Pilots who film long flights by live video want a 7 inch FPV quadcopter frame that arrives with its flight electronics, video camera and antennas fitted. They add motors, propellers, battery and action camera. They fly over rough ground, land on grit and repair in the field. Propellers in the picture spoil the footage.

We are a specialist maker selling through dealers, 500 kits a year, at about 800 US dollars retail with electronics. We rout, mill, turn, print and assemble. Suppliers cover moulding, rubber, castings, sheet metal, composites and electronics.

It must accept:
- motors with four M3 screws on a 19 mm circle and a 28 mm base
- flight boards on 30.5 mm squares, M3
- a video unit, 32.5 x 30.5 x 14.5 mm, on a 25.5 mm square, M2
- a 20 mm wide camera with two M2 screws a side, 6 mm apart, and a 200 mm lead
- an XT60 battery plug, two RP-SMA antennas and a 868/915 MHz dipole
- an 18 x 18 x 8 mm positioning module
- a two-finger action camera on an M5 bolt

| Need | Target |
|---|---|
| Propellers | 178 mm, tips at least 8 mm apart |
| View ahead free of propellers, in plan | 115° |
| Full thrust per motor | 20 N, motor rising at most 2 mm |
| Battery | six cells, 22.2 V, up to 900 g |
| Action camera | up to 150 g |
| Payload forces at full throttle | taken at 5 g |
| Mass as delivered | at most 450 g |
| Size, antennas on | at most 400 x 310 x 170 mm |
| Camera tilt | level to at least 30° up |
| Replacing one motor's support | at most 4 frame screws, boards left in place |
| Head-on contact with a flat wall | frame touches before the lens |

# The design

**1. Loads at full throttle**

Kit, battery, action camera and about 250 g of motors and propellers come to 1.7 kg. Four motors at 20 N lift that at 80 / (1.7 x 9.81) = 4.8 g, so I use 5 g. The battery then presses with 45 N and the action camera with 7.5 N. The hardest case for the arms is 20 N at the end of the longest one.

**2. Keeping the propellers out of the picture**

A square X is the obvious layout. With motors 188 mm apart, its front propellers enter the view 54° from straight ahead. The target needs 57.5°.

I spread the front motors to 238 mm and the rear ones to 242 mm, and keep 188 mm fore and aft. The view is then clear to about 64° on each side. Front and rear propellers pass 188 - 178 = 10 mm apart, and the top plate stays about 10 mm outside their discs. The price is a long rear arm, 120 mm free from motor to plate edge.

**3. A low nose and a high tail**

A moulded shell would need large tools for 500 kits. The price aim favours flat sheets, so the arms are clamped between a 3 mm bottom plate and a 3 mm middle plate, with a 2 mm top plate on standoffs.

- The bottom plate carries the nose. Tilted to 35°, camera and lens take up about 27 mm of height. The main bay has only 23 mm, while the cage on the bottom plate has 31.5 mm.
- The middle plate carries the tail. Running the bottom plate back as well would add about 88 x 35 x 3 mm of laminate, or 14 g.
- The 23 mm bay is set by the video unit, 17 mm high on its feet, with sleeved battery leads above it. About 1 mm remains under the top plate.

**4. Arm stiffness and the laminate**

The arms are 5.5 mm thick. The rear one is 11 mm wide near the motor and about 13 mm at the plate edge.

- Stress at that edge: 20 x 120 / (13 x 5.5² / 6) = 37 MPa.
- Rise in phenolic laminate (8 GPa): 20 x 120³ / (3 x 8,000 x 160) = 9 mm.
- Rise in woven carbon sheet (50 GPa): 1.4 mm.

Phenolic is cheap and strong enough, but it misses the stiffness target. Thickening it to 9.5 mm would pass only with a perfectly rigid root, and with over 50% more arm mass than the slim section has in carbon. I keep the slim section and make arms and plates of woven carbon sheet, which costs more and is about a tenth denser.

**5. Arms that come out under the boards**

Each arm has two M3 screws into press nuts, and a third M3 that runs on into a standoff. A notch open at the inner end passes the board stack's screw, so the arm slides outward while the boards stay. Both faces are chamfered alike, so one front and one rear shape serve both sides when turned over.

**6. A camera cage that tilts by friction**

Two milled 7075 cheeks stand 22 mm apart, joined by a cross bar. Silicone inserts fill the 1 mm beside the camera. The upper M2 screws are the pivot, and the lower ones run in arcs that end at 0 and 35°.

The camera asks little. At 5 g its 8 g pull with 0.4 N about 5 mm from the pivot, or 2 N mm. Washers squeeze the silicone by 0.4 mm to hold it. I choose this over a toothed adjuster because it sets any angle, not only steps.

**7. Soft pieces where it lands and hits**

TPU guards wrap the arm tips and serve as feet, one shape on all four arms. A chin bumper covers the bottom plate's nose. At 35° of tilt the lens ring stands 2 mm ahead of the cheeks, so plate and bumper run out below it, the bumper 3 mm past the ring. With both 9 mm shorter, the lens would meet a wall first above about 18° of tilt.

The action camera mount is also TPU. Headed metal sleeves take its screws' force past the soft base. With 300 N in the M5 bolt, four rubbing faces at 5 mm radius and friction of 0.5 hold 3 N m. The camera needs 7.5 N x 30 mm = 0.2 N m.

**8. Plugging in a battery without bending the tail**

The XT60 plug faces up through a notch in the top plate, so the frame has no loose lead near the propellers. The tail mount carries the plug's ears, and a leg under each passes the push to the deck. The top plate holds the ears down when the battery is unplugged. The same piece carries both antennas, leaning back 42° and spread 50°, and the module's pocket.

**9. Leads**

- Two thin-walled 12 AWG leads run from plug to speed controller over the video unit, in braid from there to the plug. One cable tie holds them and the capacitor to the deck.
- The camera's lead runs along the centre under the boards. Its path is about 155 mm of the 200 mm available.
- An eight-way harness joins the boards, and a six-way one feeds the video unit.
- Antenna pigtails and the dipole's lead pass between the tail mount's legs.
- There is no fuse. The radio disarms, and pulling the battery plug isolates.

**Making**

- Plates and arms: routed from sheet, with inner corners to suit 2 and 3 mm cutters. Each arm is laid out along the weave: at 45° to it the sheet has only about 15 GPa, and the motor would rise 1.4 x 50 / 15 = 4.7 mm.
- Cheeks: milled from plate and tapped. Standoffs and cross bar: turned 6061 with threads at both ends. All are anodised.
- Guards, bumper, action camera mount, tail mount and dipole loops: moulded TPU. Most of their grips depend on 0.1 mm a side, which a mould repeats. The tail mount's loose cores are drawn out by hand, which suits 500 a year.
- Inserts: compression-moulded silicone. Battery pad: die-cut adhesive rubber.
- Bought: screws, nuts, mount sleeves, boards, camera, video unit, receiver, plug and antennas.

**Assembly**

1. Stand the stack and standoff screws up through the bottom plate. Lower the arms, with guards on, over them.
2. Add the middle plate with its press nuts, then deck nuts and four standoffs. Drive the arm screws from below.
3. Slide on the chin bumper. Join cheeks, inserts, camera and bar, and screw this cage down.
4. Fit the rear standoffs, then the dipole in its loops.
5. Fit video unit, receiver and boards. Solder the receiver's leads and plug in the harnesses.
6. Push on the tail mount with its antenna sockets, and seat the battery plug.
7. Close with top plate, action camera mount and pad. Screw on the antennas before applying power.

The frame's screws get thread-lock, but not the hinge bolt. The standoffs are round, so mainly friction at the foot stops them turning while the top screws are driven.

**Check against the brief**

- Parts to accept: met as drawn. Motor holes lie on a 19 mm circle, with 29 mm free for the base; boards and video unit have 30.5 and 25.5 mm squares, the camera's screws are 6 mm apart, the module has its pocket, and the action camera's fingers have two 3.2 mm gaps.
- Propeller gap: met, 10 mm.
- Clear view: met from the video camera, about 128°. The action camera sits further back and has 115° only if its lens is at least 12 mm ahead of its hinge; to be tested.
- Motor rise at 20 N: 1.4 mm in carbon with a rigid root; to be tested in the frame before release. The same arm in phenolic would give about 9 mm, and is not to be flown.
- Payload forces: worked at 5 g, against 4.8 g from the motors; to be tested with the next line.
- Battery, 45 N: to be tested before release. All of it at one point between standoffs gives about 65 MPa in the top plate. Phenolic would sag about 5 mm, with the leads 1 mm below; carbon sags 5 x 8 / 50 = 0.8 mm. That leaves about 0.2 mm over leads laid by hand, so the gap is to be checked under the same load. A stiff pack that bears near the standoffs bends the plate less.
- Six cells, 22.2 V: met by the listed speed controller. The flight controller also runs from the battery, and its input range is to be confirmed. Current at full thrust stays open: even ideal propellers would take about 1,450 W, or 65 A, and the plug is rated at 60 A. The real current, and how long plug and leads bear it, must be worked out from motor data before release.
- Action camera, 7.5 N: the hinge holds on paper; to be tested.
- Mass: estimated at 410 g, of which arms and plates are about 180 g. That is only 40 g under the limit, so it isn't shown until a complete kit is weighed.
- Size: met, about 355 x 275 x 148 mm.
- Camera tilt: met, 0 to 35°. Holding friction to be tested.
- Arm change: to be tested. Three screws come out, but the stack screw still pinches the plates on the arm and may need easing, and the rear root passes the cable tie closely.
- Wall contact: met. At 35°, the worst tilt, the bumper stands 3 mm ahead of the lens ring. The plate inside it is only 0.5 mm ahead, so a hit that crushes the bumper is to be tested. Longer cheeks would crowd the picture from both sides; the bumper stays 14 mm below the lens's axis, and that it keeps out of the picture with the camera level is to be tested too.
- Landing on grit: not shown. The bottom plate stands 3 mm up, but its screw heads only 3 - 1.65 = 1.35 mm. Coarser grit reaches them; if landing trials damage or clog them, guards and bumper must become taller.
- Price: not costed. Flat sheets, turn-over arms, one guard shape and round posts serve it. Carbon sheet weighs against it, and so do five TPU moulds at this volume.

design.py (build123d, millimetres) builds the pieces and their assembly, and ends with product, the parts list, where each made piece names the folder of its shop programs. Its other words: bodies: what moves as one, the first standing still; joins: how the copies of a body hold; joints: a tree, each at 0 in the pose drawn; holds_by: the pair that keeps a setting, or hand, or load; flexible: thin and springy; stops: copies that meet at the end of a range; cables: drawn only; order: each copy with the way it comes from, and how far; show: about six seconds of the product at work; comes_out: pulls right out; in_place: wound, tied or threaded where it sits; carries: the load of its use; yearly: how many are made in a year; spec: the ratings, loads, sizes and flows of such a product; tools: tool points with their payload. Part 1 of 2:

FILE: design.py
"""7 inch long-range FPV quadcopter frame, deadcat layout, with its stack, camera, video unit and antennas.

x points forward, y left and z up; the origin lies on the floor, midway between the front and rear motor lines.
An outline is a list of (x, y, corner radius); a symmetric one is given by its left half, from nose to tail.
"""

import math

from build123d import *


# Arms and plates are woven 3K T700 sheet: full thrust bends a rear arm by 1.4 mm, and would bend it by 9 mm in phenolic.
CARBON = "carbon fibre"
SOFT = "TPU"

# Screw holes
M2, M3, M5 = 2, 3, 5
M2_CLEAR, M3_CLEAR = 2.2, 3.2
M5_CLEAR = 5.5
M2_CORE, M3_CORE = 1.6, 2.5
M3_HEAD_ROOM = 6.2
PLAY, GRIP = 0.2, 0.1  # a side: where TPU passes a piece, and how far it is stretched where it holds one
LEAD_IN, HOLE_CHAMFER = 0.4, 0.3  # where a piece enters TPU, and where a screw enters carbon

# Levels
FOOT_H, BOTTOM_T, ARM_T, MIDDLE_T, STANDOFF_H, TOP_T, PAD_T = 3, 3, 5.5, 3, 23, 2, 2
Z_BOTTOM = FOOT_H
Z_ARM = Z_BOTTOM + BOTTOM_T
Z_MIDDLE = Z_ARM + ARM_T
Z_DECK = Z_MIDDLE + MIDDLE_T
Z_TOP = Z_DECK + STANDOFF_H
Z_ROOF = Z_TOP + TOP_T
EDGE_CHAMFER = 0.5

# Rotor axes, and the way that the left arms point
FRONT_MOTOR, FRONT_ANGLE = (94, 119), 65.5
REAR_MOTOR, REAR_ANGLE = (-94, 121), 136.5
MOTOR_BASE, MOTOR_CIRCLE, MOTOR_RELIEF = 28, 19, 7  # motor of the 28 mm class: four M3 on a 19 mm circle
FRONT_NUT_AT, REAR_NUT_AT, NUT_PITCH = 90.5, 126, 11.5  # along the arm, from the motor
NUT_HOLE, NUT_SHANK_H, NUT_D, NUT_H = 4.2, 2.5, 5.6, 1  # press nuts

# Posts and standard patterns
REAR_POST, MIDDLE_POST, FRONT_POST = (-93, 14.5), (-4, 15.5), (80, 15)
STANDOFF_D, STANDOFF_THREAD, POST_CHAMFER = 5, 7.5, 0.2
STACK_X, STACK_PITCH = 32, 30.5  # flight stack: 30.5 x 30.5, M3
VIDEO_X, VIDEO_PITCH = -46.5, 25.5  # digital video unit: 25.5 x 25.5, M2

# Arms: the motor pad about the motor's axis, the roots in the frame's coordinates
MOTOR_PAD = [(8.5, 0, 1.6), (12, 3.5, 1.5), (12, 8.5, 3), (8, 11.7, 4), (0, 9.7, 10), (-9, 11.7, 4), (-16, 6.2, 12), (-30, 5.5, 60)]
BUTT = 0.05  # half the gap between roots
NOTCH_W = 3.4  # open notch round the stack screw
FRONT_ROOT = [(66, 43, 30), (63.5, 25, 9), (70, 19.5, 7), (84.5, 20, 4.5), (84.5, 10.3, 4.5), (61, 10, 4), (61, BUTT, 1),
              (47, BUTT, 1), (STACK_X + BUTT, 9, 1), (STACK_X + BUTT, 14.5, 1), (46.5, 33, 30), (55.5, 49, 60)]
REAR_ROOT = [(-22, 60.8, 200), (0, 41.7, 100), (STACK_X - BUTT, 14.5, 1), (STACK_X - BUTT, 10, 1), (21, BUTT, 1), (5, BUTT, 1),
             (3, 8, 4), (-8.7, 11, 4), (-9.8, 32.5, 6), (-30, 52.2, 100)]  # under the middle plate

# Plates
BOTTOM_OUTLINE = [(139.8, 2.5, 3), (143.8, 10.7, 2), (139, 18.2, 3), (100, 20, 100), (68, 22, 12), (65.5, 39, 2),
                  (55, 44.5, 2), (41, 28.5, 14), (17, 28.5, 18), (-1, 43, 2), (-10, 35, 2), (-10, 9, 4), (-2, 5, 4)]
MIDDLE_OUTLINE = [(61, 10, 4), (84.5, 10.3, 4.5), (84.5, 20, 4.5), (70, 19.5, 7), (63.5, 25, 9), (66, 39.3, 2), (54.5, 44.7, 2), (38, 25, 14),
                  (23, 23.5, 12), (-1.2, 43.3, 2), (-10.3, 35.3, 2), (-10, 16.5, 9), (-55, 16.5, 100), (-80, 17.5, 60), (-97.5, 19.3, 4.5),
                  (-97.5, 10, 4), (-93.5, 6, 4)]
TOP_OUTLINE = [(126.5, 2.5, 5), (131.3, 10.7, 2.5), (127.7, 18.6, 3.5), (102, 16.5, 100), (86, 18.8, 60), (69, 22.8, 30), (26, 19, 200), (-6.5, 22, 10),
               (-19, 15, 20), (-97.3, 19, 4), (-97.3, 11, 3), (-90, 8.8, 8), (-79, 8.8, 3), (-76, 0, 7)]
TOP_NOSE_WINDOW = [(87, 5.3, 2), (66, 5.3, 2), (63, 0, 2)]
STACK_VENT = [(STACK_X + 9, 0, 2), (STACK_X, 7, 2), (STACK_X - 9, 0, 2)]
VIDEO_VENT = [(VIDEO_X + 12, 0, 2), (VIDEO_X + 6, 8, 2), (VIDEO_X - 6, 8, 2), (VIDEO_X - 12, 0, 2)]

# Battery pad; its windows go through the top plate too
PAD_OUTLINE = [(68, 0, 5), (58.5, 13.5, 5), (6, 18.4, 4), (-2.5, 11.3, 3), (-59, 14.4, 4), (-72, 5.8, 1.5), (-68, 0, 3)]
PAD_DIAMONDS = [[(59, 0, 1.2), (43, 4.6, 3), (32.5, 0, 1.2)], [(-5.5, 0, 1.2), (-25.5, 5.2, 3), (-37.5, 0, 1.2)]]
PAD_SLOTS = [[(-3.5, 2.5, 1.2), (27, 2.5, 2), (31.5, 7, 1.5), (6.5, 11.6, 3)], [(-62, 2.2, 1.2), (-39.5, 2.2, 1.1), (-39.5, 4.4, 1.1), (-54, 7.8, 2)]]

# Arm guard, about the motor's axis
GUARD_WING_X, GUARD_SINK, GUARD_NOSE_H = 2, 0.2, 1.7  # its rim ends below the motor's seat
GUARD_OUTLINE = [(17.6, 2.8, 2), (14.2, 6.6, 8), (13, 9.8, 3), (8.3, 13.1, 4.5), (GUARD_WING_X, 11.6, 0.5), (GUARD_WING_X, 9.8, 0), (-1.5, 9.8, 8), (-5.4, 10.7, 0.4)]
GUARD_DISH, GUARD_DISH_RUN = MOTOR_BASE / 2 + 0.5, 1.2  # the nose rises only outside the motor's base
GUARD_CROWN = (3, 8)  # half width of the nose's top, and of its foot
GUARD_RAMPS = [(0, 14, 4, 5), (40, 13.6, 3, 6), (90, 10.9, 2.5, 5), (180, -4.5, 10, 4.6)]  # under it: direction, foot, run, rise
PEG_H, PEG_BORE = 2.5, 4  # in the motor relief, whose upper 3 mm stay free for the shaft's end

# Camera cage, about the tilt axis, in side view
TILT_X, TILT_Z, TILT, TILT_MOST = 128.5, 25, 25, 35
CHEEK_Y, CHEEK_T, CHEEK_FACET, CHEEK_RECESS = 11, 5.5, 1.5, 0.3
CHEEK_TOP, CHEEK_FOOT = Z_TOP - TILT_Z, Z_ARM - TILT_Z
CHEEK_FRONT = [(-0.5, CHEEK_TOP, 0), (9, 5.8, 2.5), (12.9, -5, 2.5), (2, CHEEK_FOOT, 0)]
CHEEK_BACK = [(-17, CHEEK_FOOT, 1), (-16.5, -14.5, 4), (-10.5, -3.5, 15), (-7.5, 4, 15), (-7.5, CHEEK_TOP, 1)]
CHEEK_WINDOW = [(-1.2, 4.2, 2), (-5.2, -2, 3), (-5.2, -6.3, 2), (1, -9.6, 3), (6.8, -6.3, 2), (6.8, 0, 3), (4, 3.7, 3)]
CHEEK_EYE = [(-8.3, -4.5, 1.1), (-12.3, -13, 1.1), (-6.5, -11.5, 1.1)]
CHEEK_PANEL = [(-6, -12.7, 1.1), (14, -5.5, 1.1), (14, -17, 1.1), (-6, -17, 1.1)]
CHEEK_GROOVE = ((5, 1), (13, 1.8), 2)  # from, to, width
CAGE_Y = CHEEK_Y + CHEEK_T / 2
CAGE_SCREW = (TILT_X - 4, CAGE_Y)  # above and below
LOW_HEAD_D, LOW_HEAD_H = 5.5, 2  # of the lower one, DIN 7984
CAGE_THREAD, CAGE_DRILL = 7, 8.2
BAR_AT, BAR_D, BAR_THREAD, BAR_HEAD_D, BAR_HEAD_SINK = (-13.2, -15.5), 5, 6, 4.2, 2
INSERT_T, INSERT_RIM, WASHER_D, WASHER_T = 2.5, 1.2, 5, 0.3
INSERT_GRIP, INSERT_SQUEEZE = 0.25, 0.4  # the silicone gives so much a side in its window, and under each washer

# Camera: 20 mm class, two M2 a side
CAMERA_W, CAMERA_BACK, CAMERA_FRONT, CAMERA_SCREWS, CAMERA_THREAD = 20, -11.5, 3.5, 6, 3.8
LENS_D, LENS_NECK, LENS_FRONT, GLASS_D, GLASS_SINK = 18.5, 16, 9.5, 13.5, 1.8

# Chin bumper, about the lower cage screws; it reaches 3 mm past the lens ring at full tilt
CHIN_OUTLINE = [(17.5, 2.5, 3), (21.8, 11, 2.5), (15.6, 20.5, 3), (-5, 20.5, 0.8), (-5, 8, 1), (-1, 4, 2)]
CHIN_H, CHIN_BEVEL = 8, 0.7
CHIN_OPENING = [(5, CHEEK_Y - PLAY, 1), (7.8, CHEEK_Y - PLAY, 0.2), (7.8, CHEEK_Y + CHEEK_T + PLAY, 0.5), (-8, CHEEK_Y + CHEEK_T + PLAY, 0)]  # in its lip, for cage and camera

# Action camera mount, about its hinge: two 3.2 mm gaps and an M5 bolt, the usual three-lug fitting
HINGE_X, HINGE_H = 112, 10
MOUNT_OUTLINE = [(14.2, 2.5, 5), (19, 10.7, 2.5), (15.6, 18.5, 3.5), (-10, 16, 100), (-24, 17.3, 20), (-36.3, 20, 4), (-36.3, 10.8, 4), (-26, 9.5, 4), (-22, 4, 4)]
MOUNT_T, MOUNT_BEVEL, MOUNT_FLOOR, MOUNT_BOSS_D = 2.5, 0.8, 2, 9.2
LUG_R, LUG_W, LUG_GAP, LUGS_W, LUG_HEEL = 7.5, 3, 3.2, 19.2, -20
BOLT_SEAT_Y, BOLT_SEAT_D, BOLT_L = 7.7, 10.5, 20
LUG_WEB, LUG_WEB_W = [(6, 13.2, 0), (9.3, 12, 1), (10.8, MOUNT_T, 0)], 14  # closes the gaps in front
LUG_POCKET, LUG_POCKET_DEPTH = [(-15, 4, 0.5), (-8.6, 4, 0.5), (-9.2, 9, 0.5)], 1.5
BOSS_Y, BOSS_D, HINGE_NUT_AF, HINGE_NUT_H = 11.7, 13.4, 8, 4.7  # ISO 4032 M5, seated as deep as the bolt's head
LIMITER_D, LIMITER_HEAD_D, LIMITER_HEAD_H = 5.5, 7.5, 0.5  # metal sleeves take the four screws' force past the TPU

# Tail mount, about the top of the rear standoffs
SLEEVE_D, SLEEVE_WINDOW = 8.6, (-0.7, -10.6, 7.6)  # back, middle height, height
TAIL_W, TAIL_WALL = 32, 2
TAIL_INNER = REAR_POST[1] - SLEEVE_D / 2  # half the room between its sides
HEAD_AT, HEAD_LEAN, HEAD_FRONT, HEAD_BACK, HEAD_DEPTH, HEAD_FLAT, HEAD_WALL = (-18.5, 0, 4.8), 42, 7.5, -6.7, 12, 6, 2.5
SOCKET_Y, SOCKET_SPREAD = 11.5, 25
SMA_D, SMA_PITCH, SMA_HOLE, SMA_AF = 6.35, 0.706, 6.5, 8  # RP-SMA bulkhead: 1/4-36 UNS
COLLAR_H = 2.5  # a hexagon collar under each socket keeps the bulkhead from turning
LOOP_T = 2.5
TAIL_H = STANDOFF_H - LOOP_T + 2 * GRIP  # the top plate squeezes it onto the loops
TAIL_SIDE = [(0, 0, 0), (-4.8, 0, 0), (-9, 2, 0), (-15.4, -8.5, 0), (-13.5, -15.5, 0), (-7, -TAIL_H, 2), (0, -TAIL_H, 0)]
TAIL_BACK = [(-15.4, -8.5), (-13.5, -15.5), (-10.5, -17.8), (-9.5, -16.8), (-11.7, -14.4), (-14.2, -7.1)]
TAIL_SLOT = ((-15.5, -2.6), (-10, -8.3), 1.6)  # for a cable tie
LEDGE = (-6.5, 1.5, 1.8)  # back, front, top
LEAD_HOLE_X, LEAD_HOLE_D = 7, 18
SEAT_WALL, SEAT_H = 1.8, 6.5  # round and under the battery plug's ears; each end of this seat stands on the deck
SHELF_AT, SHELF_DROOP, SHELF_SIZE, SHELF_NOSE_R = (-53.5, 0, -12.8), 21, (37.5, 22.4, 11), 1.5
GPS_W, GPS_H, GPS_LIP = 18, 8, (10, 0.8, 1)  # 18 x 18 x 8 positioning module; length, overhang and height of the two lips over it
GPS_LEAD_ROOM, GPS_LEAD_WAY = 8, (4, 6)  # ahead of the module, and the way through wall and floor for its plug

# Dipole and its loops, about the rear standoff's foot on the deck
DIPOLE_AT, DIPOLE_SPAN, DIPOLE_WIRE_D, DIPOLE_TIP, DIPOLE_STUB = (-16.5, -6.6), 147, 1.7, (3.7, 13), (11, 35)
DIPOLE_BODY_D, DIPOLE_HUB_D, DIPOLE_EYE_D = 6.6, 4.4, 3.8  # its soft overmould is squeezed 14% in the eyes
LOOP_W, LOOP_WEB = 9, 3
LOOP_HEEL = MIDDLE_OUTLINE[-2][0] - REAR_POST[0]  # it bears on the middle plate's tail
LOOP_SIDE = [(0, LOOP_T, 0), (-18, LOOP_T, 2.5), (-21.5, -8, 3), (-16, -11.3, 3), (-11.5, -8.8, 3), (LOOP_HEEL, -2.5, 0), (LOOP_HEEL, 0, 0), (0, 0, 0)]
LOOP_POCKET = [(-5.5, 0.7, 0.5), (-16.8, 0.7, 0.8), (-17.8, -2.3, 0.8), (-13, -2.6, 2), (-11.8, -6.8, 0.5)]

# Video antennas, along their axes from the socket's face
SMA_END, SMA_NUT_H, SMA_FLANGE_H, SMA_TAIL = 8.5, 2.3, 2, 9
PLUG_FROM, PLUG_HEX_H, PLUG_TO = 5, 7.5, 14
BOOT_D, BOOT_STEP, BOOT_TOP_D, BOOT_TO, STEM_D = 6.2, 24, 5.2, 30, 4
CAP_FROM, CAP_FLOOR, CAP_TO, CAP_D, CAP_WALL = 131, 136, 149.5, 17.5, 1
CAP_SEAM = (144.5, 138.5)  # it arches: its height in front and behind, and at the sides

# Flight stack
BOARD_T, BOARD_HOLE, PLATING, SOLDER_H = 1.6, 4, 0.2, 0.9
M3_NUT_H, GROMMET_D, GROMMET_SHORT, GROMMET_LONG = 2.4, 6, 1.5, 3.6
Z_ESC = Z_DECK + M3_NUT_H + GROMMET_SHORT
Z_FC = Z_ESC + BOARD_T + 2 * GROMMET_LONG
ESC_OUTLINE = [(20.5, 21, 3.5), (-20.5, 21, 3.5), (-20.5, 11.5, 1), (-24, 11.5, 1), (-24, 1.5, 1), (-20.5, 1.5, 1)]
FC_OUTLINE = [(18.8, 18.8, 3.4), (12.5, 18.8, 2), (11, 17.8, 2), (-11, 17.8, 2), (-12.5, 18.8, 2), (-18.8, 18.8, 3.4)]
POWER_PAD = (-21.5, 6.5)
FC_PADS_X, FC_PAD_Y, FC_PAD_SIZE = range(-10, 11, 2), 16, (1.2, 4)
RECEIVER_PADS_X = FC_PADS_X[3::-1]  # the four rear pads on the left: 5 V, ground and the serial pair
SOCKET_L, SOCKET_H, PLUG_OUT, PLUG_GRIP = 4.3, 2.9, 1.5, 0.02  # JST SH sockets, 1 mm pitch
ESC_SOCKET_X, FC_SOCKET_X, VIDEO_SOCKET = 19.5, 18, (8, 13.5)
CAPACITOR_D, CAPACITOR_L, LEAD_D, LEAD_Y = 10, 20, 0.8, 2.5
CAPACITOR_AT = (4.5, 0, Z_DECK + CAPACITOR_D / 2)
POWER_D, TIE_X, TIE_W, TIE_T, TIE_HEAD = 3.6, -2, 2.5, 1, (4.7, 3.6, 5)  # one tie holds capacitor and battery leads to the deck
TIE_HOLE, TIE_TOP = (TIE_X, (CAPACITOR_D + TIE_T) / 2), 27.3

# Video unit, receiver and battery plug
VIDEO_SIZE, VIDEO_FOOT_H, VIDEO_FOOT_D, VIDEO_THREAD = (32.5, 30.5, 14.5), 2.5, 5, 4
USB_AT, USB_SIZE, USB_DEPTH, USB_SHELL = (-7, 14.3), (9, 3.2), 6.5, 0.32  # USB-C socket
RECEIVER_SIZE, RECEIVER_AT = (18, 11, 1), (-23, -2)
VIDEO_SEAM, VIDEO_LID_SCREW_D = (1, 0.2), 2.6  # the seam: below the top, width
# XT60 panel plug, upright under the top plate's notch: the tail mount's legs carry its ears and the top plate holds them down
XT60_X, XT60_SIZE, XT60_PITCH = -85, (8.2, 15.8, 16), 7.2
XT60_EARS, XT60_EAR_T, XT60_EAR_PITCH, XT60_CUP = 27, 4, 20.5, (4.2, 4.5)

ON_FLOOR = (Align.CENTER, Align.CENTER, Align.MIN)
HANGING = (Align.CENTER, Align.CENTER, Align.MAX)
OVER = Rot(180, 0, 0)


def rounded(points):
    """The face inside an outline, each corner rounded by its radius."""
    corners = [Vector(p[0], p[1]) for p in points]
    clockwise = sum(a.cross(b).Z for a, b in zip(corners, corners[1:] + corners[:1])) < 0
    with BuildSketch() as sketch:
        Polygon(*(corners[::-1] if clockwise else corners), align=None)
        for corner, point in zip(corners, points):
            if len(point) > 2 and point[2]:
                fillet(sketch.vertices().sort_by_distance(corner)[0], point[2])
    return sketch.sketch


def mirrored(points):
    return [(p[0], -p[1], *p[2:]) for p in points]


def both_sides(half):
    return half + mirrored([p for p in reversed(half) if p[1]])


def pairs(*points):
    """Each point on the left, and its twin on the right."""
    return [(x, side * y) for x, y in points for side in (1, -1)]


def square(x, pitch):
    return pairs((x + pitch / 2, pitch / 2), (x - pitch / 2, pitch / 2))


def arm_place(motor, angle, side=1, z=0):
    """On a motor's axis, with x outward along its arm."""
    return Location((motor[0], side * motor[1], z), (0, 0, side * angle))


def on_arm(points, motor, angle):
    """Points of the frame, in the coordinates of a left arm."""
    local = [(arm_place(motor, angle).inverse() * Pos(p[0], p[1])).position for p in points]
    return [(q.X, q.Y, *p[2:]) for p, q in zip(points, local)]


def nut_places(motor, angle, first):
    places = [(arm_place(motor, angle) * Pos(-first - k * NUT_PITCH, 0)).position for k in range(2)]
    return [(p.X, p.Y) for p in places]


FRONT_NUTS, REAR_NUTS = nut_places(FRONT_MOTOR, FRONT_ANGLE, FRONT_NUT_AT), nut_places(REAR_MOTOR, REAR_ANGLE, REAR_NUT_AT)
NUTS = pairs(*FRONT_NUTS, *REAR_NUTS)
MOUNT_SCREWS = pairs(CAGE_SCREW, FRONT_POST)
STACK_HOLES, VIDEO_HOLES = square(STACK_X, STACK_PITCH), square(VIDEO_X, VIDEO_PITCH)
BATTERY_WINDOWS = [*map(both_sides, PAD_DIAMONDS), *PAD_SLOTS, *map(mirrored, PAD_SLOTS)]
HEAD = Location(HEAD_AT, (0, -HEAD_LEAN, 0))
SHELF = Location(SHELF_AT, (0, -SHELF_DROOP, 0))
SOCKETS = [HEAD * Location((0, side * SOCKET_Y, 0), (-side * SOCKET_SPREAD, 0, 0)) for side in (1, -1)]


# Carbon pieces

def arm(motor, angle, root, nuts, post, stack_screw):
    """Chamfered on both faces: turned over, it serves on the other side."""
    outline = rounded(MOTOR_PAD + on_arm(root[::-1], motor, angle) + mirrored(MOTOR_PAD[:0:-1]))
    (notch_x, notch_y), = on_arm([stack_screw], motor, angle)
    with BuildPart() as part:
        with BuildSketch():
            add(outline)
            with Locations((notch_x - 15, notch_y)):
                SlotCenterToCenter(30, NOTCH_W, mode=Mode.SUBTRACT)
        extrude(amount=ARM_T / 2, both=True)
        levels = part.edges().group_by(Axis.Z)
        chamfer(levels[0] + levels[-1], EDGE_CHAMFER)
        for turn in (0, 180):
            with Locations(Rot(turn, 0, 0) * Pos(0, 0, ARM_T / 2)):
                CounterSinkHole(MOTOR_RELIEF / 2, MOTOR_RELIEF / 2 + HOLE_CHAMFER, ARM_T, 90)
                with PolarLocations(MOTOR_CIRCLE / 2, 4, 45):
                    CounterSinkHole(M3_CLEAR / 2, M3_CLEAR / 2 + HOLE_CHAMFER, ARM_T, 90)
            with Locations(*on_arm([*nuts, post], motor, angle)), Locations(Rot(turn, 0, 0) * Pos(0, 0, ARM_T / 2)):
                CounterSinkHole(M3_CLEAR / 2, M3_CLEAR / 2 + HOLE_CHAMFER, ARM_T, 90)
    return part.part


def make_front_arm():
    return arm(FRONT_MOTOR, FRONT_ANGLE, FRONT_ROOT, FRONT_NUTS, FRONT_POST, STACK_HOLES[0])


def make_rear_arm():
    return arm(REAR_MOTOR, REAR_ANGLE, REAR_ROOT, REAR_NUTS, MIDDLE_POST, STACK_HOLES[2])


def plate(outline, thickness, windows, holes, entry, nuts=()):
    """Chamfered on both faces, to spare straps, leads and hands. Screw holes are listed by diameter, and led in on the entry face."""
    with BuildPart() as part:
        extrude(rounded(both_sides(outline)), thickness)
        levels = part.edges().group_by(Axis.Z)
        chamfer(levels[0] + levels[-1], EDGE_CHAMFER)
        for window in windows:
            extrude(rounded(window), thickness, mode=Mode.SUBTRACT)
        for diameter, places in holes.items():
            with Locations(*places), Locations(entry):
                CounterSinkHole(diameter / 2, diameter / 2 + HOLE_CHAMFER, thickness, 90)
        for nut in nuts:
            with Locations(nut):
                Hole(NUT_HOLE / 2)
    return part.part


def make_bottom_plate():
    holes = {M3_CLEAR: NUTS + STACK_HOLES + pairs(FRONT_POST, MIDDLE_POST, CAGE_SCREW)}
    return plate(BOTTOM_OUTLINE, BOTTOM_T, [both_sides(STACK_VENT)], holes, OVER)


def make_middle_plate():
    holes = {M2_CLEAR: VIDEO_HOLES, M3_CLEAR: STACK_HOLES + pairs(FRONT_POST, MIDDLE_POST, REAR_POST, TIE_HOLE)}
    return plate(MIDDLE_OUTLINE, MIDDLE_T, [both_sides(STACK_VENT), both_sides(VIDEO_VENT)], holes, OVER, NUTS)


def make_top_plate():
    holes = {M3_CLEAR: pairs(CAGE_SCREW, FRONT_POST, MIDDLE_POST, REAR_POST)}
    return plate(TOP_OUTLINE, TOP_T, [*BATTERY_WINDOWS, both_sides(TOP_NOSE_WINDOW)], holes, Pos(0, 0, TOP_T))


def make_battery_pad():
    with BuildPart() as part:
        extrude(rounded(both_sides(PAD_OUTLINE)), PAD_T)
        for window in BATTERY_WINDOWS:
            extrude(rounded(window), PAD_T, mode=Mode.SUBTRACT)
    return part.part


# Aluminium pieces

def post(diameter, length, thread, core, depth):
    """Drilled through, and tapped from both ends."""
    with BuildPart() as part:
        Cylinder(diameter / 2, length, align=ON_FLOOR)
        Hole(core / 2)
        with Locations((0, 0, 0), (0, 0, length - depth)):
            Cylinder(thread / 2, depth, align=ON_FLOOR, mode=Mode.SUBTRACT)
        ends = part.edges().filter_by(GeomType.CIRCLE).group_by(Axis.Z)
        chamfer(ends[0] + ends[-1], POST_CHAMFER)
    return part.part


def make_standoff():
    return post(STANDOFF_D, STANDOFF_H, M3, M3_CORE, STANDOFF_THREAD)


def make_cross_bar():
    return post(BAR_D, 2 * CHEEK_Y, M2, M2_CORE, BAR_THREAD)


def make_right_cheek():
    """Its inner face lies at y = 0, its outer face toward -y."""
    outer = Plane.XZ.offset(CHEEK_T)
    with BuildPart() as part:
        extrude(Plane.XZ * rounded(CHEEK_FRONT + CHEEK_BACK), CHEEK_T)
        rim = part.edges().group_by(Axis.Y)[0]
        chamfer([e for e in rim if e.center().X > CHEEK_FRONT[0][0]], CHEEK_FACET)
        for opening in (CHEEK_WINDOW, CHEEK_EYE):
            extrude(Plane.XZ * rounded(opening), CHEEK_T, mode=Mode.SUBTRACT)
        with BuildSketch(outer):
            add(rounded(CHEEK_PANEL))
            SlotArc(Edge.make_line(*CHEEK_GROOVE[:2]), CHEEK_GROOVE[2])
        extrude(amount=-CHEEK_RECESS, mode=Mode.SUBTRACT)
        with Locations(outer), Locations(BAR_AT):
            CounterBoreHole(M2_CLEAR / 2, BAR_HEAD_D / 2, BAR_HEAD_SINK)
        for z, up in ((CHEEK_TOP, 1), (CHEEK_FOOT, -1)):
            with Locations(Plane((CAGE_SCREW[0] - TILT_X, -CHEEK_T / 2, z), z_dir=(0, 0, up))):
                CounterBoreHole(M3_CORE / 2, M3 / 2, CAGE_THREAD, CAGE_DRILL)
    return part.part


def make_left_cheek():
    return mirror(make_right_cheek(), Plane.XZ)


# Silicone pieces

def make_right_insert():
    """Its flange lies between camera and cheek. The ends of the arc slot stop the tilt"""
    window = rounded(CHEEK_WINDOW)
    with BuildPart() as part:
        extrude(Plane.XZ * offset(window, INSERT_RIM, mode=Mode.PRIVATE), CHEEK_Y - CAMERA_W / 2)
        extrude(Plane.XZ * offset(window, INSERT_GRIP, mode=Mode.PRIVATE), INSERT_T)
        chamfer(part.edges().group_by(Axis.Y)[0], INSERT_GRIP + LEAD_IN)
        with BuildSketch(Plane.XZ):
            Circle(M2_CLEAR / 2)
            SlotArc(Edge.make_circle(CAMERA_SCREWS, start_angle=-90, end_angle=TILT_MOST - 90), M2_CLEAR)
        extrude(amount=INSERT_T, mode=Mode.SUBTRACT)
    return part.part


def make_left_insert():
    return mirror(make_right_insert(), Plane.XZ)


# TPU pieces

def make_arm_guard():
    """It is pushed on from below: its peg enters the motor relief, and its rim snaps over the arm's upper chamfer."""
    tip_x, rim, top, (crest, foot) = GUARD_OUTLINE[0][0], Z_MIDDLE - GUARD_SINK, Z_MIDDLE + GUARD_NOSE_H, GUARD_CROWN
    pad = offset(rounded(both_sides(MOTOR_PAD[2:-1] + [(*MOTOR_PAD[-1][:2], 0)])), -GRIP)
    with BuildPart() as part:
        extrude(rounded(both_sides(GUARD_OUTLINE)), top)
        with Locations((0, 0, rim)):
            Cone(GUARD_DISH, GUARD_DISH + GUARD_DISH_RUN, top - rim, align=ON_FLOOR, mode=Mode.SUBTRACT)
        for side in (1, -1):
            shoulder = rounded([(side * crest, top), (side * foot, rim), (side * tip_x, rim), (side * tip_x, top)])
            extrude(Plane.YZ * shoulder, tip_x, both=True, mode=Mode.SUBTRACT)
        with BuildPart(mode=Mode.SUBTRACT) as pocket:
            extrude(Pos(0, 0, Z_ARM) * pad, ARM_T)
            chamfer(pocket.edges().group_by(Axis.Z)[-1], EDGE_CHAMFER)
        with Locations((GUARD_WING_X, 0, Z_ARM)):
            Box(tip_x, 2 * tip_x, ARM_T, align=(Align.MAX, Align.CENTER, Align.MIN), mode=Mode.SUBTRACT)
        for angle, start, run, rise in GUARD_RAMPS:
            for turn in {angle % 360, -angle % 360}:
                extrude(Rot(0, 0, turn) * (Plane.XZ * rounded([(start, 0), (start + run, rise), (start + run, 0)])), tip_x, both=True, mode=Mode.SUBTRACT)
        with BuildPart() as peg:
            with Locations((0, 0, Z_ARM)):
                Cylinder(MOTOR_RELIEF / 2 + GRIP, PEG_H, align=ON_FLOOR)
            chamfer(peg.edges().group_by(Axis.Z)[-1], LEAD_IN)
        Hole(PEG_BORE / 2)
        with PolarLocations(MOTOR_CIRCLE / 2, 4, 45):  # the heads of the motor's screws pass, and seat on the arm
            Hole(M3_HEAD_ROOM / 2)
    return part.part


def make_chin_bumper():
    """It slides onto the bottom plate's nose. The cage screws seat on that plate, and their heads lock the bumper's floor"""
    nose = Pos(-CAGE_SCREW[0], 0, Z_BOTTOM) * offset(rounded(both_sides(BOTTOM_OUTLINE)), -GRIP)
    back = CHIN_OUTLINE[-2][0]
    mouth = rounded([(back, Z_BOTTOM - LEAD_IN), (back + 2 * LEAD_IN, Z_BOTTOM), (back + 2 * LEAD_IN, Z_ARM), (back, Z_ARM + LEAD_IN)])
    with BuildPart() as part:
        extrude(rounded(both_sides(CHIN_OUTLINE)), CHIN_H)
        levels = part.edges().group_by(Axis.Z)
        chamfer(levels[0] + levels[-1], CHIN_BEVEL)
        extrude(nose, BOTTOM_T, mode=Mode.SUBTRACT)
        extrude(Plane.XZ * mouth, BOTTOM_OUTLINE[2][1], both=True, mode=Mode.SUBTRACT)
        extrude(Pos(0, 0, Z_ARM) * rounded(both_sides(CHIN_OPENING)), CHIN_H, mode=Mode.SUBTRACT)
        with Locations(*pairs((0, CAGE_Y))), Locations(OVER):
            CounterSinkHole(LOW_HEAD_D / 2, LOW_HEAD_D / 2 + LEAD_IN, FOOT_H, 90)
    return part.part


def make_action_camera_mount():
    near, far, screws = Plane.XZ.offset(LUGS_W / 2), Plane.XZ.offset(-LUGS_W / 2), [(x - HINGE_X, y, MOUNT_T) for x, y in MOUNT_SCREWS]
    with BuildPart() as part:
        extrude(rounded(both_sides(MOUNT_OUTLINE)), MOUNT_T)
        chamfer(part.edges().group_by(Axis.Z)[-1], MOUNT_BEVEL)
        with Locations(*screws):
            Cylinder(MOUNT_BOSS_D / 2, MOUNT_T, align=HANGING)
        with BuildSketch(Plane.XZ):
            with BuildLine():
                back = CenterArc((0, HINGE_H), LUG_R, 0, 125)
                Polyline(back @ 1, (LUG_HEEL, MOUNT_T), (LUG_R, MOUNT_T), back @ 0)
            make_face()
        extrude(amount=LUGS_W / 2, both=True)
        extrude(Plane.XZ * rounded([(0, MOUNT_T), (0, HINGE_H), *LUG_WEB]), LUG_WEB_W / 2, both=True)
        with Locations(*pairs((LUG_R + PLAY, (LUG_W + LUG_GAP) / 2))), Locations((0, 0, MOUNT_FLOOR)):
            Box(2 * -LUG_HEEL, LUG_GAP, 3 * LUG_R, align=(Align.MAX, Align.CENTER, Align.MIN), mode=Mode.SUBTRACT)
        for side in (near, far):
            extrude(side * rounded(LUG_POCKET), LUG_POCKET_DEPTH, both=True, mode=Mode.SUBTRACT)
        with BuildSketch(far), Locations((0, HINGE_H)):
            Circle(BOSS_D / 2)
        extrude(amount=LUGS_W / 2 - BOSS_Y)
        with Locations(near), Locations((0, HINGE_H)):
            CounterBoreHole(M5_CLEAR / 2, BOLT_SEAT_D / 2, LUGS_W / 2 - BOLT_SEAT_Y)
        with BuildSketch(Plane.XZ.offset(-BOSS_Y)), Locations((0, HINGE_H)):
            RegularPolygon(HINGE_NUT_AF / 2 - GRIP, 6, major_radius=False)
        extrude(amount=BOSS_Y - BOLT_SEAT_Y, mode=Mode.SUBTRACT)
        with Locations(Plane((0, BOSS_Y, HINGE_H), z_dir=(0, 1, 0))):
            CounterSinkHole(M5_CLEAR / 2, HINGE_NUT_AF / 2 + 2 * LEAD_IN, BOSS_Y, 90)
        with Locations(*screws):
            CounterSinkHole(LIMITER_D / 2 - GRIP, LIMITER_D / 2 + GRIP, MOUNT_T, 90)
    return part.part


def head_prism(half_width, drop, depth, back, front):
    """The antenna head or its room: a roof whose slopes stand square to the antennas."""
    slope = math.tan(math.radians(SOCKET_SPREAD))
    half = [((SOCKET_Y - HEAD_FLAT) * slope - drop, HEAD_FLAT), ((SOCKET_Y - half_width) * slope - drop, half_width), (-depth, half_width)]
    with BuildPart() as part:
        extrude(HEAD * (Plane.YZ.offset(back) * rounded([(y, z) for z, y in both_sides(half)])), front - back)
    return part.part


def head_room(depth):
    return head_prism(TAIL_INNER, (HEAD_WALL + COLLAR_H) / math.cos(math.radians(SOCKET_SPREAD)), depth, HEAD_BACK + TAIL_WALL, HEAD_FRONT - TAIL_WALL)


def make_tail_mount():
    """Its sleeves are stretched over the rear standoffs. It carries both antennas, the battery plug and a positioning module."""
    posts, plug_x, bore = pairs((0, REAR_POST[1])), XT60_X - REAR_POST[0], STANDOFF_D / 2 - GRIP
    head, room = head_prism(TAIL_W / 2, 0, HEAD_DEPTH, HEAD_BACK, HEAD_FRONT), head_room(2 * HEAD_DEPTH)
    top_plate = Pos(-REAR_POST[0], 0) * offset(rounded(both_sides(TOP_OUTLINE)), PLAY)
    (back, front, high), (shelf_l, shelf_w, shelf_h), (lip_l, lip_w, lip_h) = LEDGE, SHELF_SIZE, GPS_LIP
    pocket_w, pocket_h, lead_x = GPS_W - 2 * GRIP, GPS_H + lip_h, shelf_w + GPS_LEAD_ROOM / 2
    seat_l, seat_w = XT60_EARS + 2 * SEAT_WALL, XT60_SIZE[0] + 2 * SEAT_WALL
    with BuildPart() as part:
        add(head)
        fillet(part.edges().filter_by(Axis((0, 0, 0), Plane(HEAD).x_dir)).sort_by(Axis.Z)[2:], 1.5)
        for y in (-TAIL_W / 2, TAIL_INNER):
            extrude(Plane.XZ.offset(y) * rounded(TAIL_SIDE), TAIL_W / 2 - TAIL_INNER)
        extrude(Plane.XZ * rounded(TAIL_BACK), TAIL_INNER, both=True)
        with Locations(*posts):
            Cylinder(SLEEVE_D / 2, TAIL_H, align=HANGING)
        # Shelf for the positioning module
        extrude(SHELF * (Plane.XZ * rounded([(0, 0, SHELF_NOSE_R), (shelf_l, 0), (shelf_l, -shelf_h), (0, -shelf_h)])), shelf_w / 2, both=True)
        with Locations(SHELF):
            with Locations((shelf_w / 2, 0)):
                Box(pocket_w, pocket_w, pocket_h, align=HANGING, mode=Mode.SUBTRACT)
            with Locations((lead_x, 0)):
                Box(GPS_LEAD_ROOM, pocket_w, pocket_h, align=HANGING, mode=Mode.SUBTRACT)
                Box(*GPS_LEAD_WAY, shelf_h + 1, align=HANGING, mode=Mode.SUBTRACT)
            with Locations((shelf_w - TAIL_WALL / 2, 0)):
                Box(*GPS_LEAD_WAY, pocket_h, align=HANGING, mode=Mode.SUBTRACT)
        lip = [(0, pocket_w / 2), (LEAD_IN - lip_h, pocket_w / 2 - lip_w), (-lip_h, pocket_w / 2 - lip_w), (-lip_h, pocket_w / 2)]
        for section in (lip, mirrored(lip)):
            extrude(SHELF * (Plane.YZ.offset(shelf_w / 2) * rounded([(y, z) for z, y in section])), lip_l / 2, both=True)
        # Ledge in the top plate's notch, and the battery plug's seat
        extrude(Plane.XZ * rounded([(back, high), (front, high), (front, 0), (plug_x, 0), (plug_x, -SEAT_H), (back, -SEAT_H)]), REAR_POST[1] - STANDOFF_D / 2, both=True)
        with BuildSketch(), Locations((plug_x, 0)):
            SlotOverall(seat_l, seat_w, rotation=90)
        extrude(amount=-SEAT_H)
        # A leg under each ear takes the push of plugging in to the deck; it is tied to its sleeve, and steps over the dipole loop
        with BuildSketch(), Locations((plug_x, 0)):
            SlotOverall(seat_l, seat_w, rotation=90)
            Rectangle(plug_x, seat_l, align=(Align.MAX, Align.CENTER))
            Rectangle(2 * plug_x, 2 * TAIL_INNER, mode=Mode.SUBTRACT)
        extrude(amount=-STANDOFF_H)
        with Locations((0, 0, -TAIL_H)):
            Box(LOOP_W + 2 * (PLAY + LEAD_IN), TAIL_W, LOOP_T, align=HANGING, mode=Mode.SUBTRACT)
        add(room, mode=Mode.SUBTRACT)
        extrude(top_plate, TOP_T + PLAY, mode=Mode.SUBTRACT)
        with BuildSketch(), Locations((plug_x, 0)):
            SlotOverall(XT60_EARS - 2 * GRIP, XT60_SIZE[0] - 2 * GRIP, rotation=90)
        extrude(amount=-XT60_EAR_T, mode=Mode.SUBTRACT)
        with BuildSketch(Plane.XY.offset(-LEAD_IN)), Locations((plug_x, 0)):
            SlotOverall(XT60_EARS - 2 * GRIP, XT60_SIZE[0] - 2 * GRIP, rotation=90)
        extrude(amount=LEAD_IN, taper=-45, mode=Mode.SUBTRACT)
        with Locations((plug_x - XT60_SIZE[0] / 2 + GRIP, 0)):  # open in front, for the leads
            Box(2 * XT60_SIZE[0], XT60_SIZE[1], SEAT_H, align=(Align.MIN, Align.CENTER, Align.MAX), mode=Mode.SUBTRACT)
        with Locations((LEAD_HOLE_X, 0)):
            Cylinder(LEAD_HOLE_D / 2, 2 * TOP_T, mode=Mode.SUBTRACT)
        # Sleeves, tie slots and antenna sockets
        with Locations(*[Pos(x, y, -TAIL_H) * OVER for x, y in posts]):
            CounterSinkHole(bore, bore + LEAD_IN, TAIL_H + TOP_T, 90)
        with BuildSketch(Plane.XZ):
            with Locations((SLEEVE_WINDOW[0] + SLEEVE_D / 2, SLEEVE_WINDOW[1])):
                RectangleRounded(SLEEVE_D, SLEEVE_WINDOW[2], 2.5)
        extrude(amount=TAIL_W, both=True, mode=Mode.SUBTRACT)
        for y in (-TAIL_W / 2, TAIL_INNER):
            with BuildSketch(Plane.XZ.offset(y)):
                SlotArc(Edge.make_line(*TAIL_SLOT[:2]), TAIL_SLOT[2])
            extrude(amount=TAIL_W / 2 - TAIL_INNER, mode=Mode.SUBTRACT)
        for socket in SOCKETS:
            with Locations(socket):
                Hole(SMA_HOLE / 2, 2 * HEAD_WALL)
            with BuildSketch(Plane(socket).offset(-HEAD_WALL)):
                RegularPolygon(SMA_AF / 2 - GRIP, 6, major_radius=False)
            extrude(amount=-HEAD_DEPTH, mode=Mode.SUBTRACT)
    return part.part


def make_dipole_loop():
    """Its ring is stretched over a rear standoff. The eyes of the two loops grip the dipole, and its shoulders lie between them."""
    bore = STANDOFF_D / 2 - GRIP
    with BuildPart() as part:
        extrude(Plane.XZ * rounded(LOOP_SIDE), LOOP_W / 2, both=True)
        Cylinder(LOOP_W / 2, LOOP_T, align=ON_FLOOR)
        with Locations(OVER):
            CounterSinkHole(bore, bore + LEAD_IN, LOOP_T, 90)
        for side in (1, -1):
            extrude(Plane.XZ.offset(side * LOOP_W / 2) * rounded(LOOP_POCKET), (LOOP_W - LOOP_WEB) / 2, both=True, mode=Mode.SUBTRACT)
            with Locations(Plane((DIPOLE_AT[0], side * LOOP_W / 2, DIPOLE_AT[1]), z_dir=(0, side, 0))):
                CounterSinkHole(DIPOLE_EYE_D / 2, DIPOLE_HUB_D / 2 + LEAD_IN, LOOP_W, 90)
    return part.part


# Bought fasteners

def button_screw(d, length):
    """ISO 7380."""
    head_d, head_h, key = {M3: (5.7, 1.65, 2), M5: (9.5, 2.75, 3)}[d]
    with BuildPart() as part:
        with BuildSketch(Plane.XZ):
            with BuildLine():
                rim = Polyline((0.65 * key, head_h), (0, head_h), (0, -length), (0.4 * d, -length), (d / 2, 0.1 * d - length), (d / 2, 0), (head_d / 2, 0), (head_d / 2, 0.15 * head_h))
                RadiusArc(rim @ 0, rim @ 1, 0.6 * head_d)
            make_face()
        revolve(axis=Axis.Z)
        with BuildSketch(Plane.XY.offset(head_h)):
            RegularPolygon(key / 2, 6, major_radius=False)
        extrude(amount=-0.65 * head_h, mode=Mode.SUBTRACT)
    return part.part


def cap_screw(d, length):
    """ISO 4762 in M2, and DIN 7984 with its low head in M3."""
    head_d, head_h, key = {M2: (3.8, 2, 1.5), M3: (LOW_HEAD_D, LOW_HEAD_H, 2)}[d]
    with BuildPart() as part:
        Cylinder(head_d / 2, head_h, align=ON_FLOOR)
        Cylinder(d / 2, length, align=HANGING)
        levels = part.edges().group_by(Axis.Z)
        chamfer(levels[0] + levels[-1], 0.1 * d)
        with BuildSketch(Plane.XY.offset(head_h)):
            RegularPolygon(key / 2, 6, major_radius=False)
        extrude(amount=-0.55 * head_h, mode=Mode.SUBTRACT)
    return part.part


def hexagon(across_flats, height, bore):
    """A nut with chamfered corners, standing on z = 0."""
    corner = across_flats / math.sqrt(3)
    with BuildPart() as part:
        Cylinder(corner + 0.01, height, align=ON_FLOOR)
        chamfer(part.edges().filter_by(GeomType.CIRCLE), 0.06 * across_flats)
        with BuildSketch():
            RegularPolygon(corner, 6)
        extrude(amount=height, mode=Mode.INTERSECT)
        if bore:
            Hole(bore / 2)
    return part.part


def make_camera_washer():
    """ISO 7089."""
    with BuildPart() as part:
        Cylinder(WASHER_D / 2, WASHER_T, align=ON_FLOOR)
        Hole(M2_CLEAR / 2)
    return part.part


def make_press_nut():
    with BuildPart() as part:
        Cylinder(NUT_D / 2, NUT_H, align=ON_FLOOR)
        chamfer(part.edges().group_by(Axis.Z)[-1], 0.3)
        Cylinder(NUT_HOLE / 2 + 0.03, NUT_SHANK_H, align=HANGING)
        chamfer(part.edges().group_by(Axis.Z)[0], HOLE_CHAMFER)
        Hole(M3 / 2)
    return part.part


def make_mount_sleeve():
    """A headed compression limiter, standing on z = 0."""
    with BuildPart() as part:
        Cylinder(LIMITER_D / 2, MOUNT_T, align=ON_FLOOR)
        with Locations((0, 0, MOUNT_T)):
            Cylinder(LIMITER_HEAD_D / 2, LIMITER_HEAD_H, align=ON_FLOOR)
        levels = part.edges().group_by(Axis.Z)
        chamfer(levels[0] + levels[-1], POST_CHAMFER)
        Hole(M3_CLEAR / 2)
    return part.part


def make_stack_nut():
    """ISO 10511."""
    with BuildPart() as part:
        add(hexagon(5.5, M3_NUT_H, M3))
        Cylinder(2.6, 4, align=ON_FLOOR)
        fillet(part.edges().group_by(Axis.Z)[-1], 0.6)
        Hole(M3 / 2)
    return part.part


def make_cable_tie():
    """Pulled tight, through the deck and over the capacitor and both battery leads."""
    inside = rounded(both_sides([(TIE_TOP, CAPACITOR_D / 2, POWER_D / 2), (Z_MIDDLE, CAPACITOR_D / 2, 0.5)]))
    with BuildPart() as part:
        extrude(Plane(x_dir=(0, 0, 1), origin=(0, 0, 0), z_dir=(1, 0, 0)) * (offset(inside, TIE_T, mode=Mode.PRIVATE) - inside), TIE_W / 2, both=True)
        with Locations((0, CAPACITOR_D / 2 + TIE_T / 2, CAPACITOR_AT[2] + 2)):
            Box(*TIE_HEAD, align=(Align.CENTER, Align.MIN, Align.CENTER))
    return part.part


def make_grommet():
    """Its waist, from z = 0 up, sits in the board; the long flange is on top."""
    with BuildPart() as part:
        Cylinder(GROMMET_D / 2, GROMMET_SHORT, align=HANGING)
        Cylinder(BOARD_HOLE / 2, BOARD_T, align=ON_FLOOR)
        with Locations((0, 0, BOARD_T)):
            Cylinder(GROMMET_D / 2, GROMMET_LONG, align=ON_FLOOR)
        Hole(M3 / 2)
    return part.part


# Bought electronics

def plug_size(ways, grip=0):
    return SOCKET_L - 1 + PLUG_OUT, ways + 1 + 2 * grip, SOCKET_H - 1 + 2 * grip


def socket_body(ways):
    """A JST SH socket on z = 0, with its mouth at x = 0 facing +x."""
    with BuildPart() as part:
        Box(SOCKET_L, ways + 2, SOCKET_H, align=(Align.MAX, Align.CENTER, Align.MIN))
        with Locations((PLUG_OUT, 0, SOCKET_H / 2)):
            Box(*plug_size(ways), align=(Align.MAX, Align.CENTER, Align.CENTER), mode=Mode.SUBTRACT)
    return part.part


def plug(ways):
    """In the coordinates of its socket."""
    with BuildPart() as part:
        with Locations((PLUG_OUT, 0, SOCKET_H / 2)):
            Box(*plug_size(ways, PLUG_GRIP), align=(Align.MAX, Align.CENTER, Align.CENTER))
            Box(0.8, ways + 2, SOCKET_H - 0.4, align=(Align.MAX, Align.CENTER, Align.CENTER))
    return part.part


ESC_SOCKET = Pos(ESC_SOCKET_X, 0, BOARD_T)
FC_SOCKETS = [Location((FC_SOCKET_X, 0, 0), (180, 0, 0)), Location((-FC_SOCKET_X, 0, BOARD_T), (0, 0, 180))]
VIDEO_PORT = Pos(VIDEO_SIZE[0] / 2, *VIDEO_SOCKET)


def board_plating(outline, pads):
    """Part of a bought board: its plated edge, and the solder pads (x, y, length, width) that run into it."""
    face = rounded(both_sides(outline))
    with BuildPart() as part:
        with BuildSketch(Plane.XY.offset(BOARD_T)):
            for x, y, length, width in pads:
                with Locations((x, y), (x, -y)):
                    Rectangle(length, width)
            add(face, mode=Mode.INTERSECT)
        extrude(amount=PLATING)
        extrude(face - offset(face, -PLATING, mode=Mode.PRIVATE), BOARD_T)
    return part.part


def board(outline, above, below, sockets):
    """A board with its parts, each listed as (x, y, length, width, height)."""
    with BuildPart() as part:
        extrude(offset(rounded(both_sides(outline)), -PLATING, mode=Mode.PRIVATE), BOARD_T)
        with Locations(*square(0, STACK_PITCH)):
            Hole(BOARD_HOLE / 2)
        for chips, z, align in ((above, BOARD_T, ON_FLOOR), (below, 0, HANGING)):
            for x, y, *size in chips:
                with Locations((x, y, z)):
                    Box(*size, align=align)
        for place, ways in sockets:
            add(place * socket_body(ways))
    return part.part


def make_esc():
    transistors = [(x, y, 3.4, 5, 1) for x in (-10, -6, -2, 2, 6, 10) for y in (-12.5, -6, 6, 12.5)]
    controllers = [(x, y, 5, 5, 1) for x, y in pairs((7, 6), (-7, 6))]
    drivers = [(x, y, 4, 4, 1) for x, y in pairs((7, 13), (-7, 13))]
    capacitors = [(0, y, 3.2, 1.6, 1.4) for y in (-15, -12, -9, -6, 6, 9, 12, 15)]
    return board(ESC_OUTLINE, transistors + [(-15, 0, 3.2, 6.3, 0.8)], controllers + drivers + capacitors, [(ESC_SOCKET, 8)])


def make_esc_pads():
    """The twelve motor pads come tinned."""
    motor_pads = [(x, 19, 3.4, 5) for x in (-10.5, -6.3, -2.1, 2.1, 6.3, 10.5)]
    plating = board_plating(ESC_OUTLINE, motor_pads + [(*POWER_PAD, 6, 9)])
    with BuildPart() as part:
        add(plating)
        with BuildSketch(Plane.XY.offset(BOARD_T + PLATING)), Locations(*pairs(*[(x, y - 0.4) for x, y, *_ in motor_pads])):
            SlotOverall(3.8, 3, rotation=90)
        extrude(amount=SOLDER_H)
        fillet(part.edges().group_by(Axis.Z)[-1], SOLDER_H - 0.1)
    return part.part


def make_fc():
    processor, gyro, barometer, usb = (2, -4, 10, 10, 1.4), (0, 5, 3, 2.5, 0.9), (11, 4, 2.5, 2, 0.9), (0, 14.5, 9, 7.3, 3.2)
    chokes = [(-9, y, 5, 5, 2.5) for y in (-6, 6)]  # 5 V and 9 V supplies
    return board(FC_OUTLINE, [processor, gyro, barometer], [usb, *chokes, (3, -5, 6, 5, 0.8)], zip(FC_SOCKETS, (8, 6)))


def make_fc_pads():
    return board_plating(FC_OUTLINE, [(x, FC_PAD_Y, *FC_PAD_SIZE) for x in FC_PADS_X])


def make_capacitor():
    """Its leads leave toward +x, and are bent up to the power pads."""
    reach, rise = STACK_X + POWER_PAD[0] - CAPACITOR_AT[0], Z_ESC + BOARD_T + PLATING + LEAD_D / 2 - CAPACITOR_AT[2]
    with BuildPart() as part:
        with BuildSketch(Plane.YZ):
            Circle(CAPACITOR_D / 2)
        extrude(amount=-CAPACITOR_L)
        fillet(part.edges().filter_by(GeomType.CIRCLE), 0.8)
        for y in (LEAD_Y, -LEAD_Y):
            with BuildLine():
                FilletPolyline((0, y, 0), (1, y, 0), (2.5, y, rise), (reach + 2.5, y, rise), radius=1)
            with BuildSketch(Plane.YZ), Locations((y, 0)):
                Circle(LEAD_D / 2)
            sweep()
    return part.part

def make_battery_plug():
    """XT60, male, with ears; its mouth lies at z = 0 and faces up, and its sleeved solder cups hang below. Plus is at its square end, minus at its chamfered end."""
    (thick, width, length), (cup_d, cup_l) = XT60_SIZE, XT60_CUP
    keyed = rounded([(-thick / 2, -width / 2, 0.6), (thick / 2, -width / 2, 0.6), (thick / 2, width / 2 - 2.5), (1.5, width / 2), (-1.5, width / 2), (-thick / 2, width / 2 - 2.5)])
    with BuildPart() as part:
        extrude(keyed, -length)
        with BuildSketch():
            SlotOverall(XT60_EARS, thick, rotation=90)
        extrude(amount=-XT60_EAR_T)
        chamfer(part.edges().group_by(Axis.Z)[0], LEAD_IN)
        with GridLocations(0, XT60_EAR_PITCH, 1, 2):
            Hole(2.5 / 2, XT60_EAR_T)
        extrude(offset(keyed, -0.8, mode=Mode.PRIVATE), -8, mode=Mode.SUBTRACT)
        with GridLocations(0, XT60_PITCH, 1, 2):
            with Locations((0, 0, -1)):
                Cylinder(1.75, 7, align=HANGING)
            with Locations((0, 0, -length)):
                Cylinder(cup_d / 2, cup_l, align=HANGING)
    return part.part


def make_receiver():
    with BuildPart() as part:
        Box(*RECEIVER_SIZE, align=ON_FLOOR)
        with Locations((4, 0, RECEIVER_SIZE[2]), (-2, 0, RECEIVER_SIZE[2])):
            Box(5, 5, 1, align=ON_FLOOR)
        with Locations((-7, 0, RECEIVER_SIZE[2])):
            Cylinder(1, 1.5, align=ON_FLOOR)
    return part.part


def make_video_unit():
    (length, width, height), (seam_drop, seam_w), top = VIDEO_SIZE, VIDEO_SEAM, VIDEO_FOOT_H + VIDEO_SIZE[2]
    with BuildPart() as part:
        with BuildSketch(Plane.XY.offset(VIDEO_FOOT_H)):
            RectangleRounded(length, width, 3)
        extrude(amount=height)
        chamfer(part.edges().group_by(Axis.Z)[-1], 0.6)
        with BuildSketch(Plane.XY.offset(top - seam_drop)):  # the lid's seam
            RectangleRounded(length + 1, width + 1, 3)
            RectangleRounded(length - 2 * seam_w, width - 2 * seam_w, 3 - seam_w, mode=Mode.SUBTRACT)
        extrude(amount=seam_w, mode=Mode.SUBTRACT)
        with Locations(*square(0, VIDEO_PITCH)):
            with Locations((0, 0, top)):  # the lid's screws
                Cylinder(VIDEO_LID_SCREW_D / 2 + seam_w, 1, align=HANGING, mode=Mode.SUBTRACT)
                Cylinder(VIDEO_LID_SCREW_D / 2, 1, align=HANGING)
                Cylinder(0.6, 0.7, align=HANGING, mode=Mode.SUBTRACT)
            Cylinder(VIDEO_FOOT_D / 2 - 0.1, VIDEO_FOOT_H, align=ON_FLOOR)
            Cylinder(M2 / 2, VIDEO_THREAD, align=ON_FLOOR, mode=Mode.SUBTRACT)
        with BuildSketch(Plane.XZ.offset(width / 2)):
            with Locations(USB_AT):
                SlotOverall(*USB_SIZE)
            with Locations((-2, 10)):
                Rectangle(12, 1)  # memory card
        extrude(amount=-USB_DEPTH, mode=Mode.SUBTRACT)
        for side, middle, count, tall in ((Plane.XZ.offset(width / 2), (-1, 6.5), 11, 5.5), (Plane.XZ.offset(width / 2), (5, 12.7), 6, 3.5),
                                          (Plane.XZ.offset(-width / 2), (0, 9.5), 11, 10), (Plane.YZ.offset(length / 2), (-5, 9.5), 6, 11)):
            with BuildSketch(side), Locations(middle), GridLocations(1.8, 0, count, 1):
                Rectangle(0.7, tall, rotation=30)  # cooling ribs
            extrude(amount=0.4, both=True, mode=Mode.SUBTRACT)
        with Locations((-10, 0, top)):  # clamp over the antenna sockets, and its two screws
            Box(8, 21, 0.8, align=ON_FLOOR)
            with Locations(*pairs((0, 8.5))):
                Cylinder(VIDEO_LID_SCREW_D / 2, 1.4, align=ON_FLOOR)
        with Locations(VIDEO_PORT * Pos(PLUG_OUT, 0, SOCKET_H / 2)):
            Box(*plug_size(6), align=(Align.MAX, Align.CENTER, Align.CENTER), mode=Mode.SUBTRACT)
    return part.part


def make_video_port():
    with BuildPart() as part:
        with BuildSketch(Plane.XZ.offset(VIDEO_SIZE[1] / 2)), Locations(USB_AT):
            SlotOverall(*USB_SIZE)
            SlotOverall(*(size - 2 * USB_SHELL for size in USB_SIZE), mode=Mode.SUBTRACT)
        extrude(amount=-USB_DEPTH)
    return part.part


def make_camera():
    """About its upper screws, looking along +x."""
    across, seat = Plane((0, 0, -CAMERA_SCREWS / 2), x_dir=(0, 1, 0), z_dir=(1, 0, 0)), LENS_FRONT - GLASS_SINK
    with BuildPart() as part:
        with BuildSketch(across.offset(CAMERA_BACK)):
            RectangleRounded(CAMERA_W, CAMERA_W, 3)
        extrude(amount=CAMERA_FRONT - CAMERA_BACK)
        ends = part.edges().group_by(Axis.X)
        chamfer(ends[0] + ends[-1], 1)
        with BuildSketch(Plane.XY.offset(-CAMERA_SCREWS / 2)):
            add(rounded([(CAMERA_FRONT, 0), (CAMERA_FRONT, LENS_NECK / 2), (CAMERA_FRONT + 1, LENS_NECK / 2), (CAMERA_FRONT + 2.5, LENS_D / 2),
                         (LENS_FRONT, LENS_D / 2, 0.8), (LENS_FRONT, LENS_NECK / 2), (LENS_FRONT - 0.8, LENS_NECK / 2 - 0.4),
                         (LENS_FRONT - 0.8, GLASS_D / 2), (seat, GLASS_D / 2), (seat, 0)]))
        revolve(axis=Axis(across.origin, across.z_dir))
        for side in (1, -1):
            with Locations(Plane.XZ.offset(side * CAMERA_W / 2)), Locations((0, 0), (0, -CAMERA_SCREWS)):
                Hole(M2 / 2, CAMERA_THREAD)
    return part.part


def make_lens():
    with BuildPart() as part:
        with BuildSketch():
            with BuildLine():
                rim = Polyline((GLASS_SINK, 0), (0, 0), (0, GLASS_D / 2), (0.5, GLASS_D / 2))
                TangentArc(rim @ 0, rim @ 1, tangent=(0, 1))
            make_face()
        revolve(axis=Axis.X)
    return part.part


def turned(profile):
    """A solid of revolution about z, from an outline of (radius, z, corner radius)."""
    with BuildPart() as part:
        revolve(Plane.XZ * rounded(profile), Axis.Z)
    return part.part


def make_bulkhead():
    with BuildPart() as part:
        add(Pos(0, 0, -HEAD_WALL - SMA_FLANGE_H) * hexagon(SMA_AF, SMA_FLANGE_H, 0))
        with Locations((0, 0, SMA_END)):
            Cylinder(SMA_D / 2, SMA_END + HEAD_WALL, align=HANGING)
            Cylinder(1.7, SMA_END + SMA_TAIL, align=HANGING)
    return part.part


def make_antenna_plug():
    with BuildPart() as part:
        add(Pos(0, 0, PLUG_FROM) * hexagon(SMA_AF, PLUG_HEX_H, 0))
        with Locations((0, 0, PLUG_FROM)):
            Cylinder(BOOT_D / 2 + 0.3, PLUG_TO - PLUG_FROM, align=ON_FLOOR)
            Cylinder(SMA_D / 2, SMA_END - PLUG_FROM, align=ON_FLOOR, mode=Mode.SUBTRACT)
    return part.part


def make_antenna_boot():
    return turned([(STEM_D / 2, PLUG_TO), (BOOT_D / 2, PLUG_TO), (BOOT_D / 2, BOOT_STEP - 0.5), (BOOT_TOP_D / 2, BOOT_STEP + 0.5), (BOOT_TOP_D / 2, BOOT_TO, 0.4), (STEM_D / 2, BOOT_TO)])


def make_antenna_stem():
    return turned([(0, PLUG_TO), (STEM_D / 2, PLUG_TO), (STEM_D / 2, CAP_FLOOR), (0, CAP_FLOOR)])


def antenna_cap(mode):
    """The hollow cap, cut along its arched seam: INTERSECT keeps the cup, SUBTRACT the lid."""
    outside, inside, (high, low) = CAP_D / 2, CAP_D / 2 - CAP_WALL, CAP_SEAM
    shell = turned([(STEM_D / 2, CAP_FROM), (3, CAP_FROM), (3.5, CAP_FROM + 2, 1.5), (outside, CAP_FLOOR - 1.2, 1.5), (outside, CAP_TO, 3.5), (0, CAP_TO),
                    (0, CAP_TO - CAP_WALL), (inside, CAP_TO - CAP_WALL, 2.5), (inside, CAP_FLOOR), (STEM_D / 2, CAP_FLOOR)])
    with BuildPart() as part:
        add(shell)
        with BuildSketch(Plane.YZ):
            with BuildLine():
                arch = ThreePointArc((-outside - PLAY, low), (0, high), (outside + PLAY, low))
                Polyline(arch @ 1, (CAP_D, CAP_FROM - 1), (-CAP_D, CAP_FROM - 1), arch @ 0)
            make_face()
        extrude(amount=CAP_D, both=True, mode=mode)
    return part.part


def make_antenna_cup():
    return antenna_cap(Mode.INTERSECT)


def make_antenna_lid():
    return antenna_cap(Mode.SUBTRACT)


def make_antenna_element():
    """Three printed discs on the feed, tied by four shorting pins"""
    with BuildPart() as part:
        with Locations(*[(0, 0, CAP_FLOOR + z) for z in (0, 4, 8)]):
            Cylinder(CAP_D / 2 - CAP_WALL - 0.5, 1, align=ON_FLOOR)
        with Locations((0, 0, CAP_FLOOR)):
            Cylinder(1, 9, align=ON_FLOOR)
            with PolarLocations(5, 4):
                Cylinder(0.4, 9, align=ON_FLOOR)
    return part.part
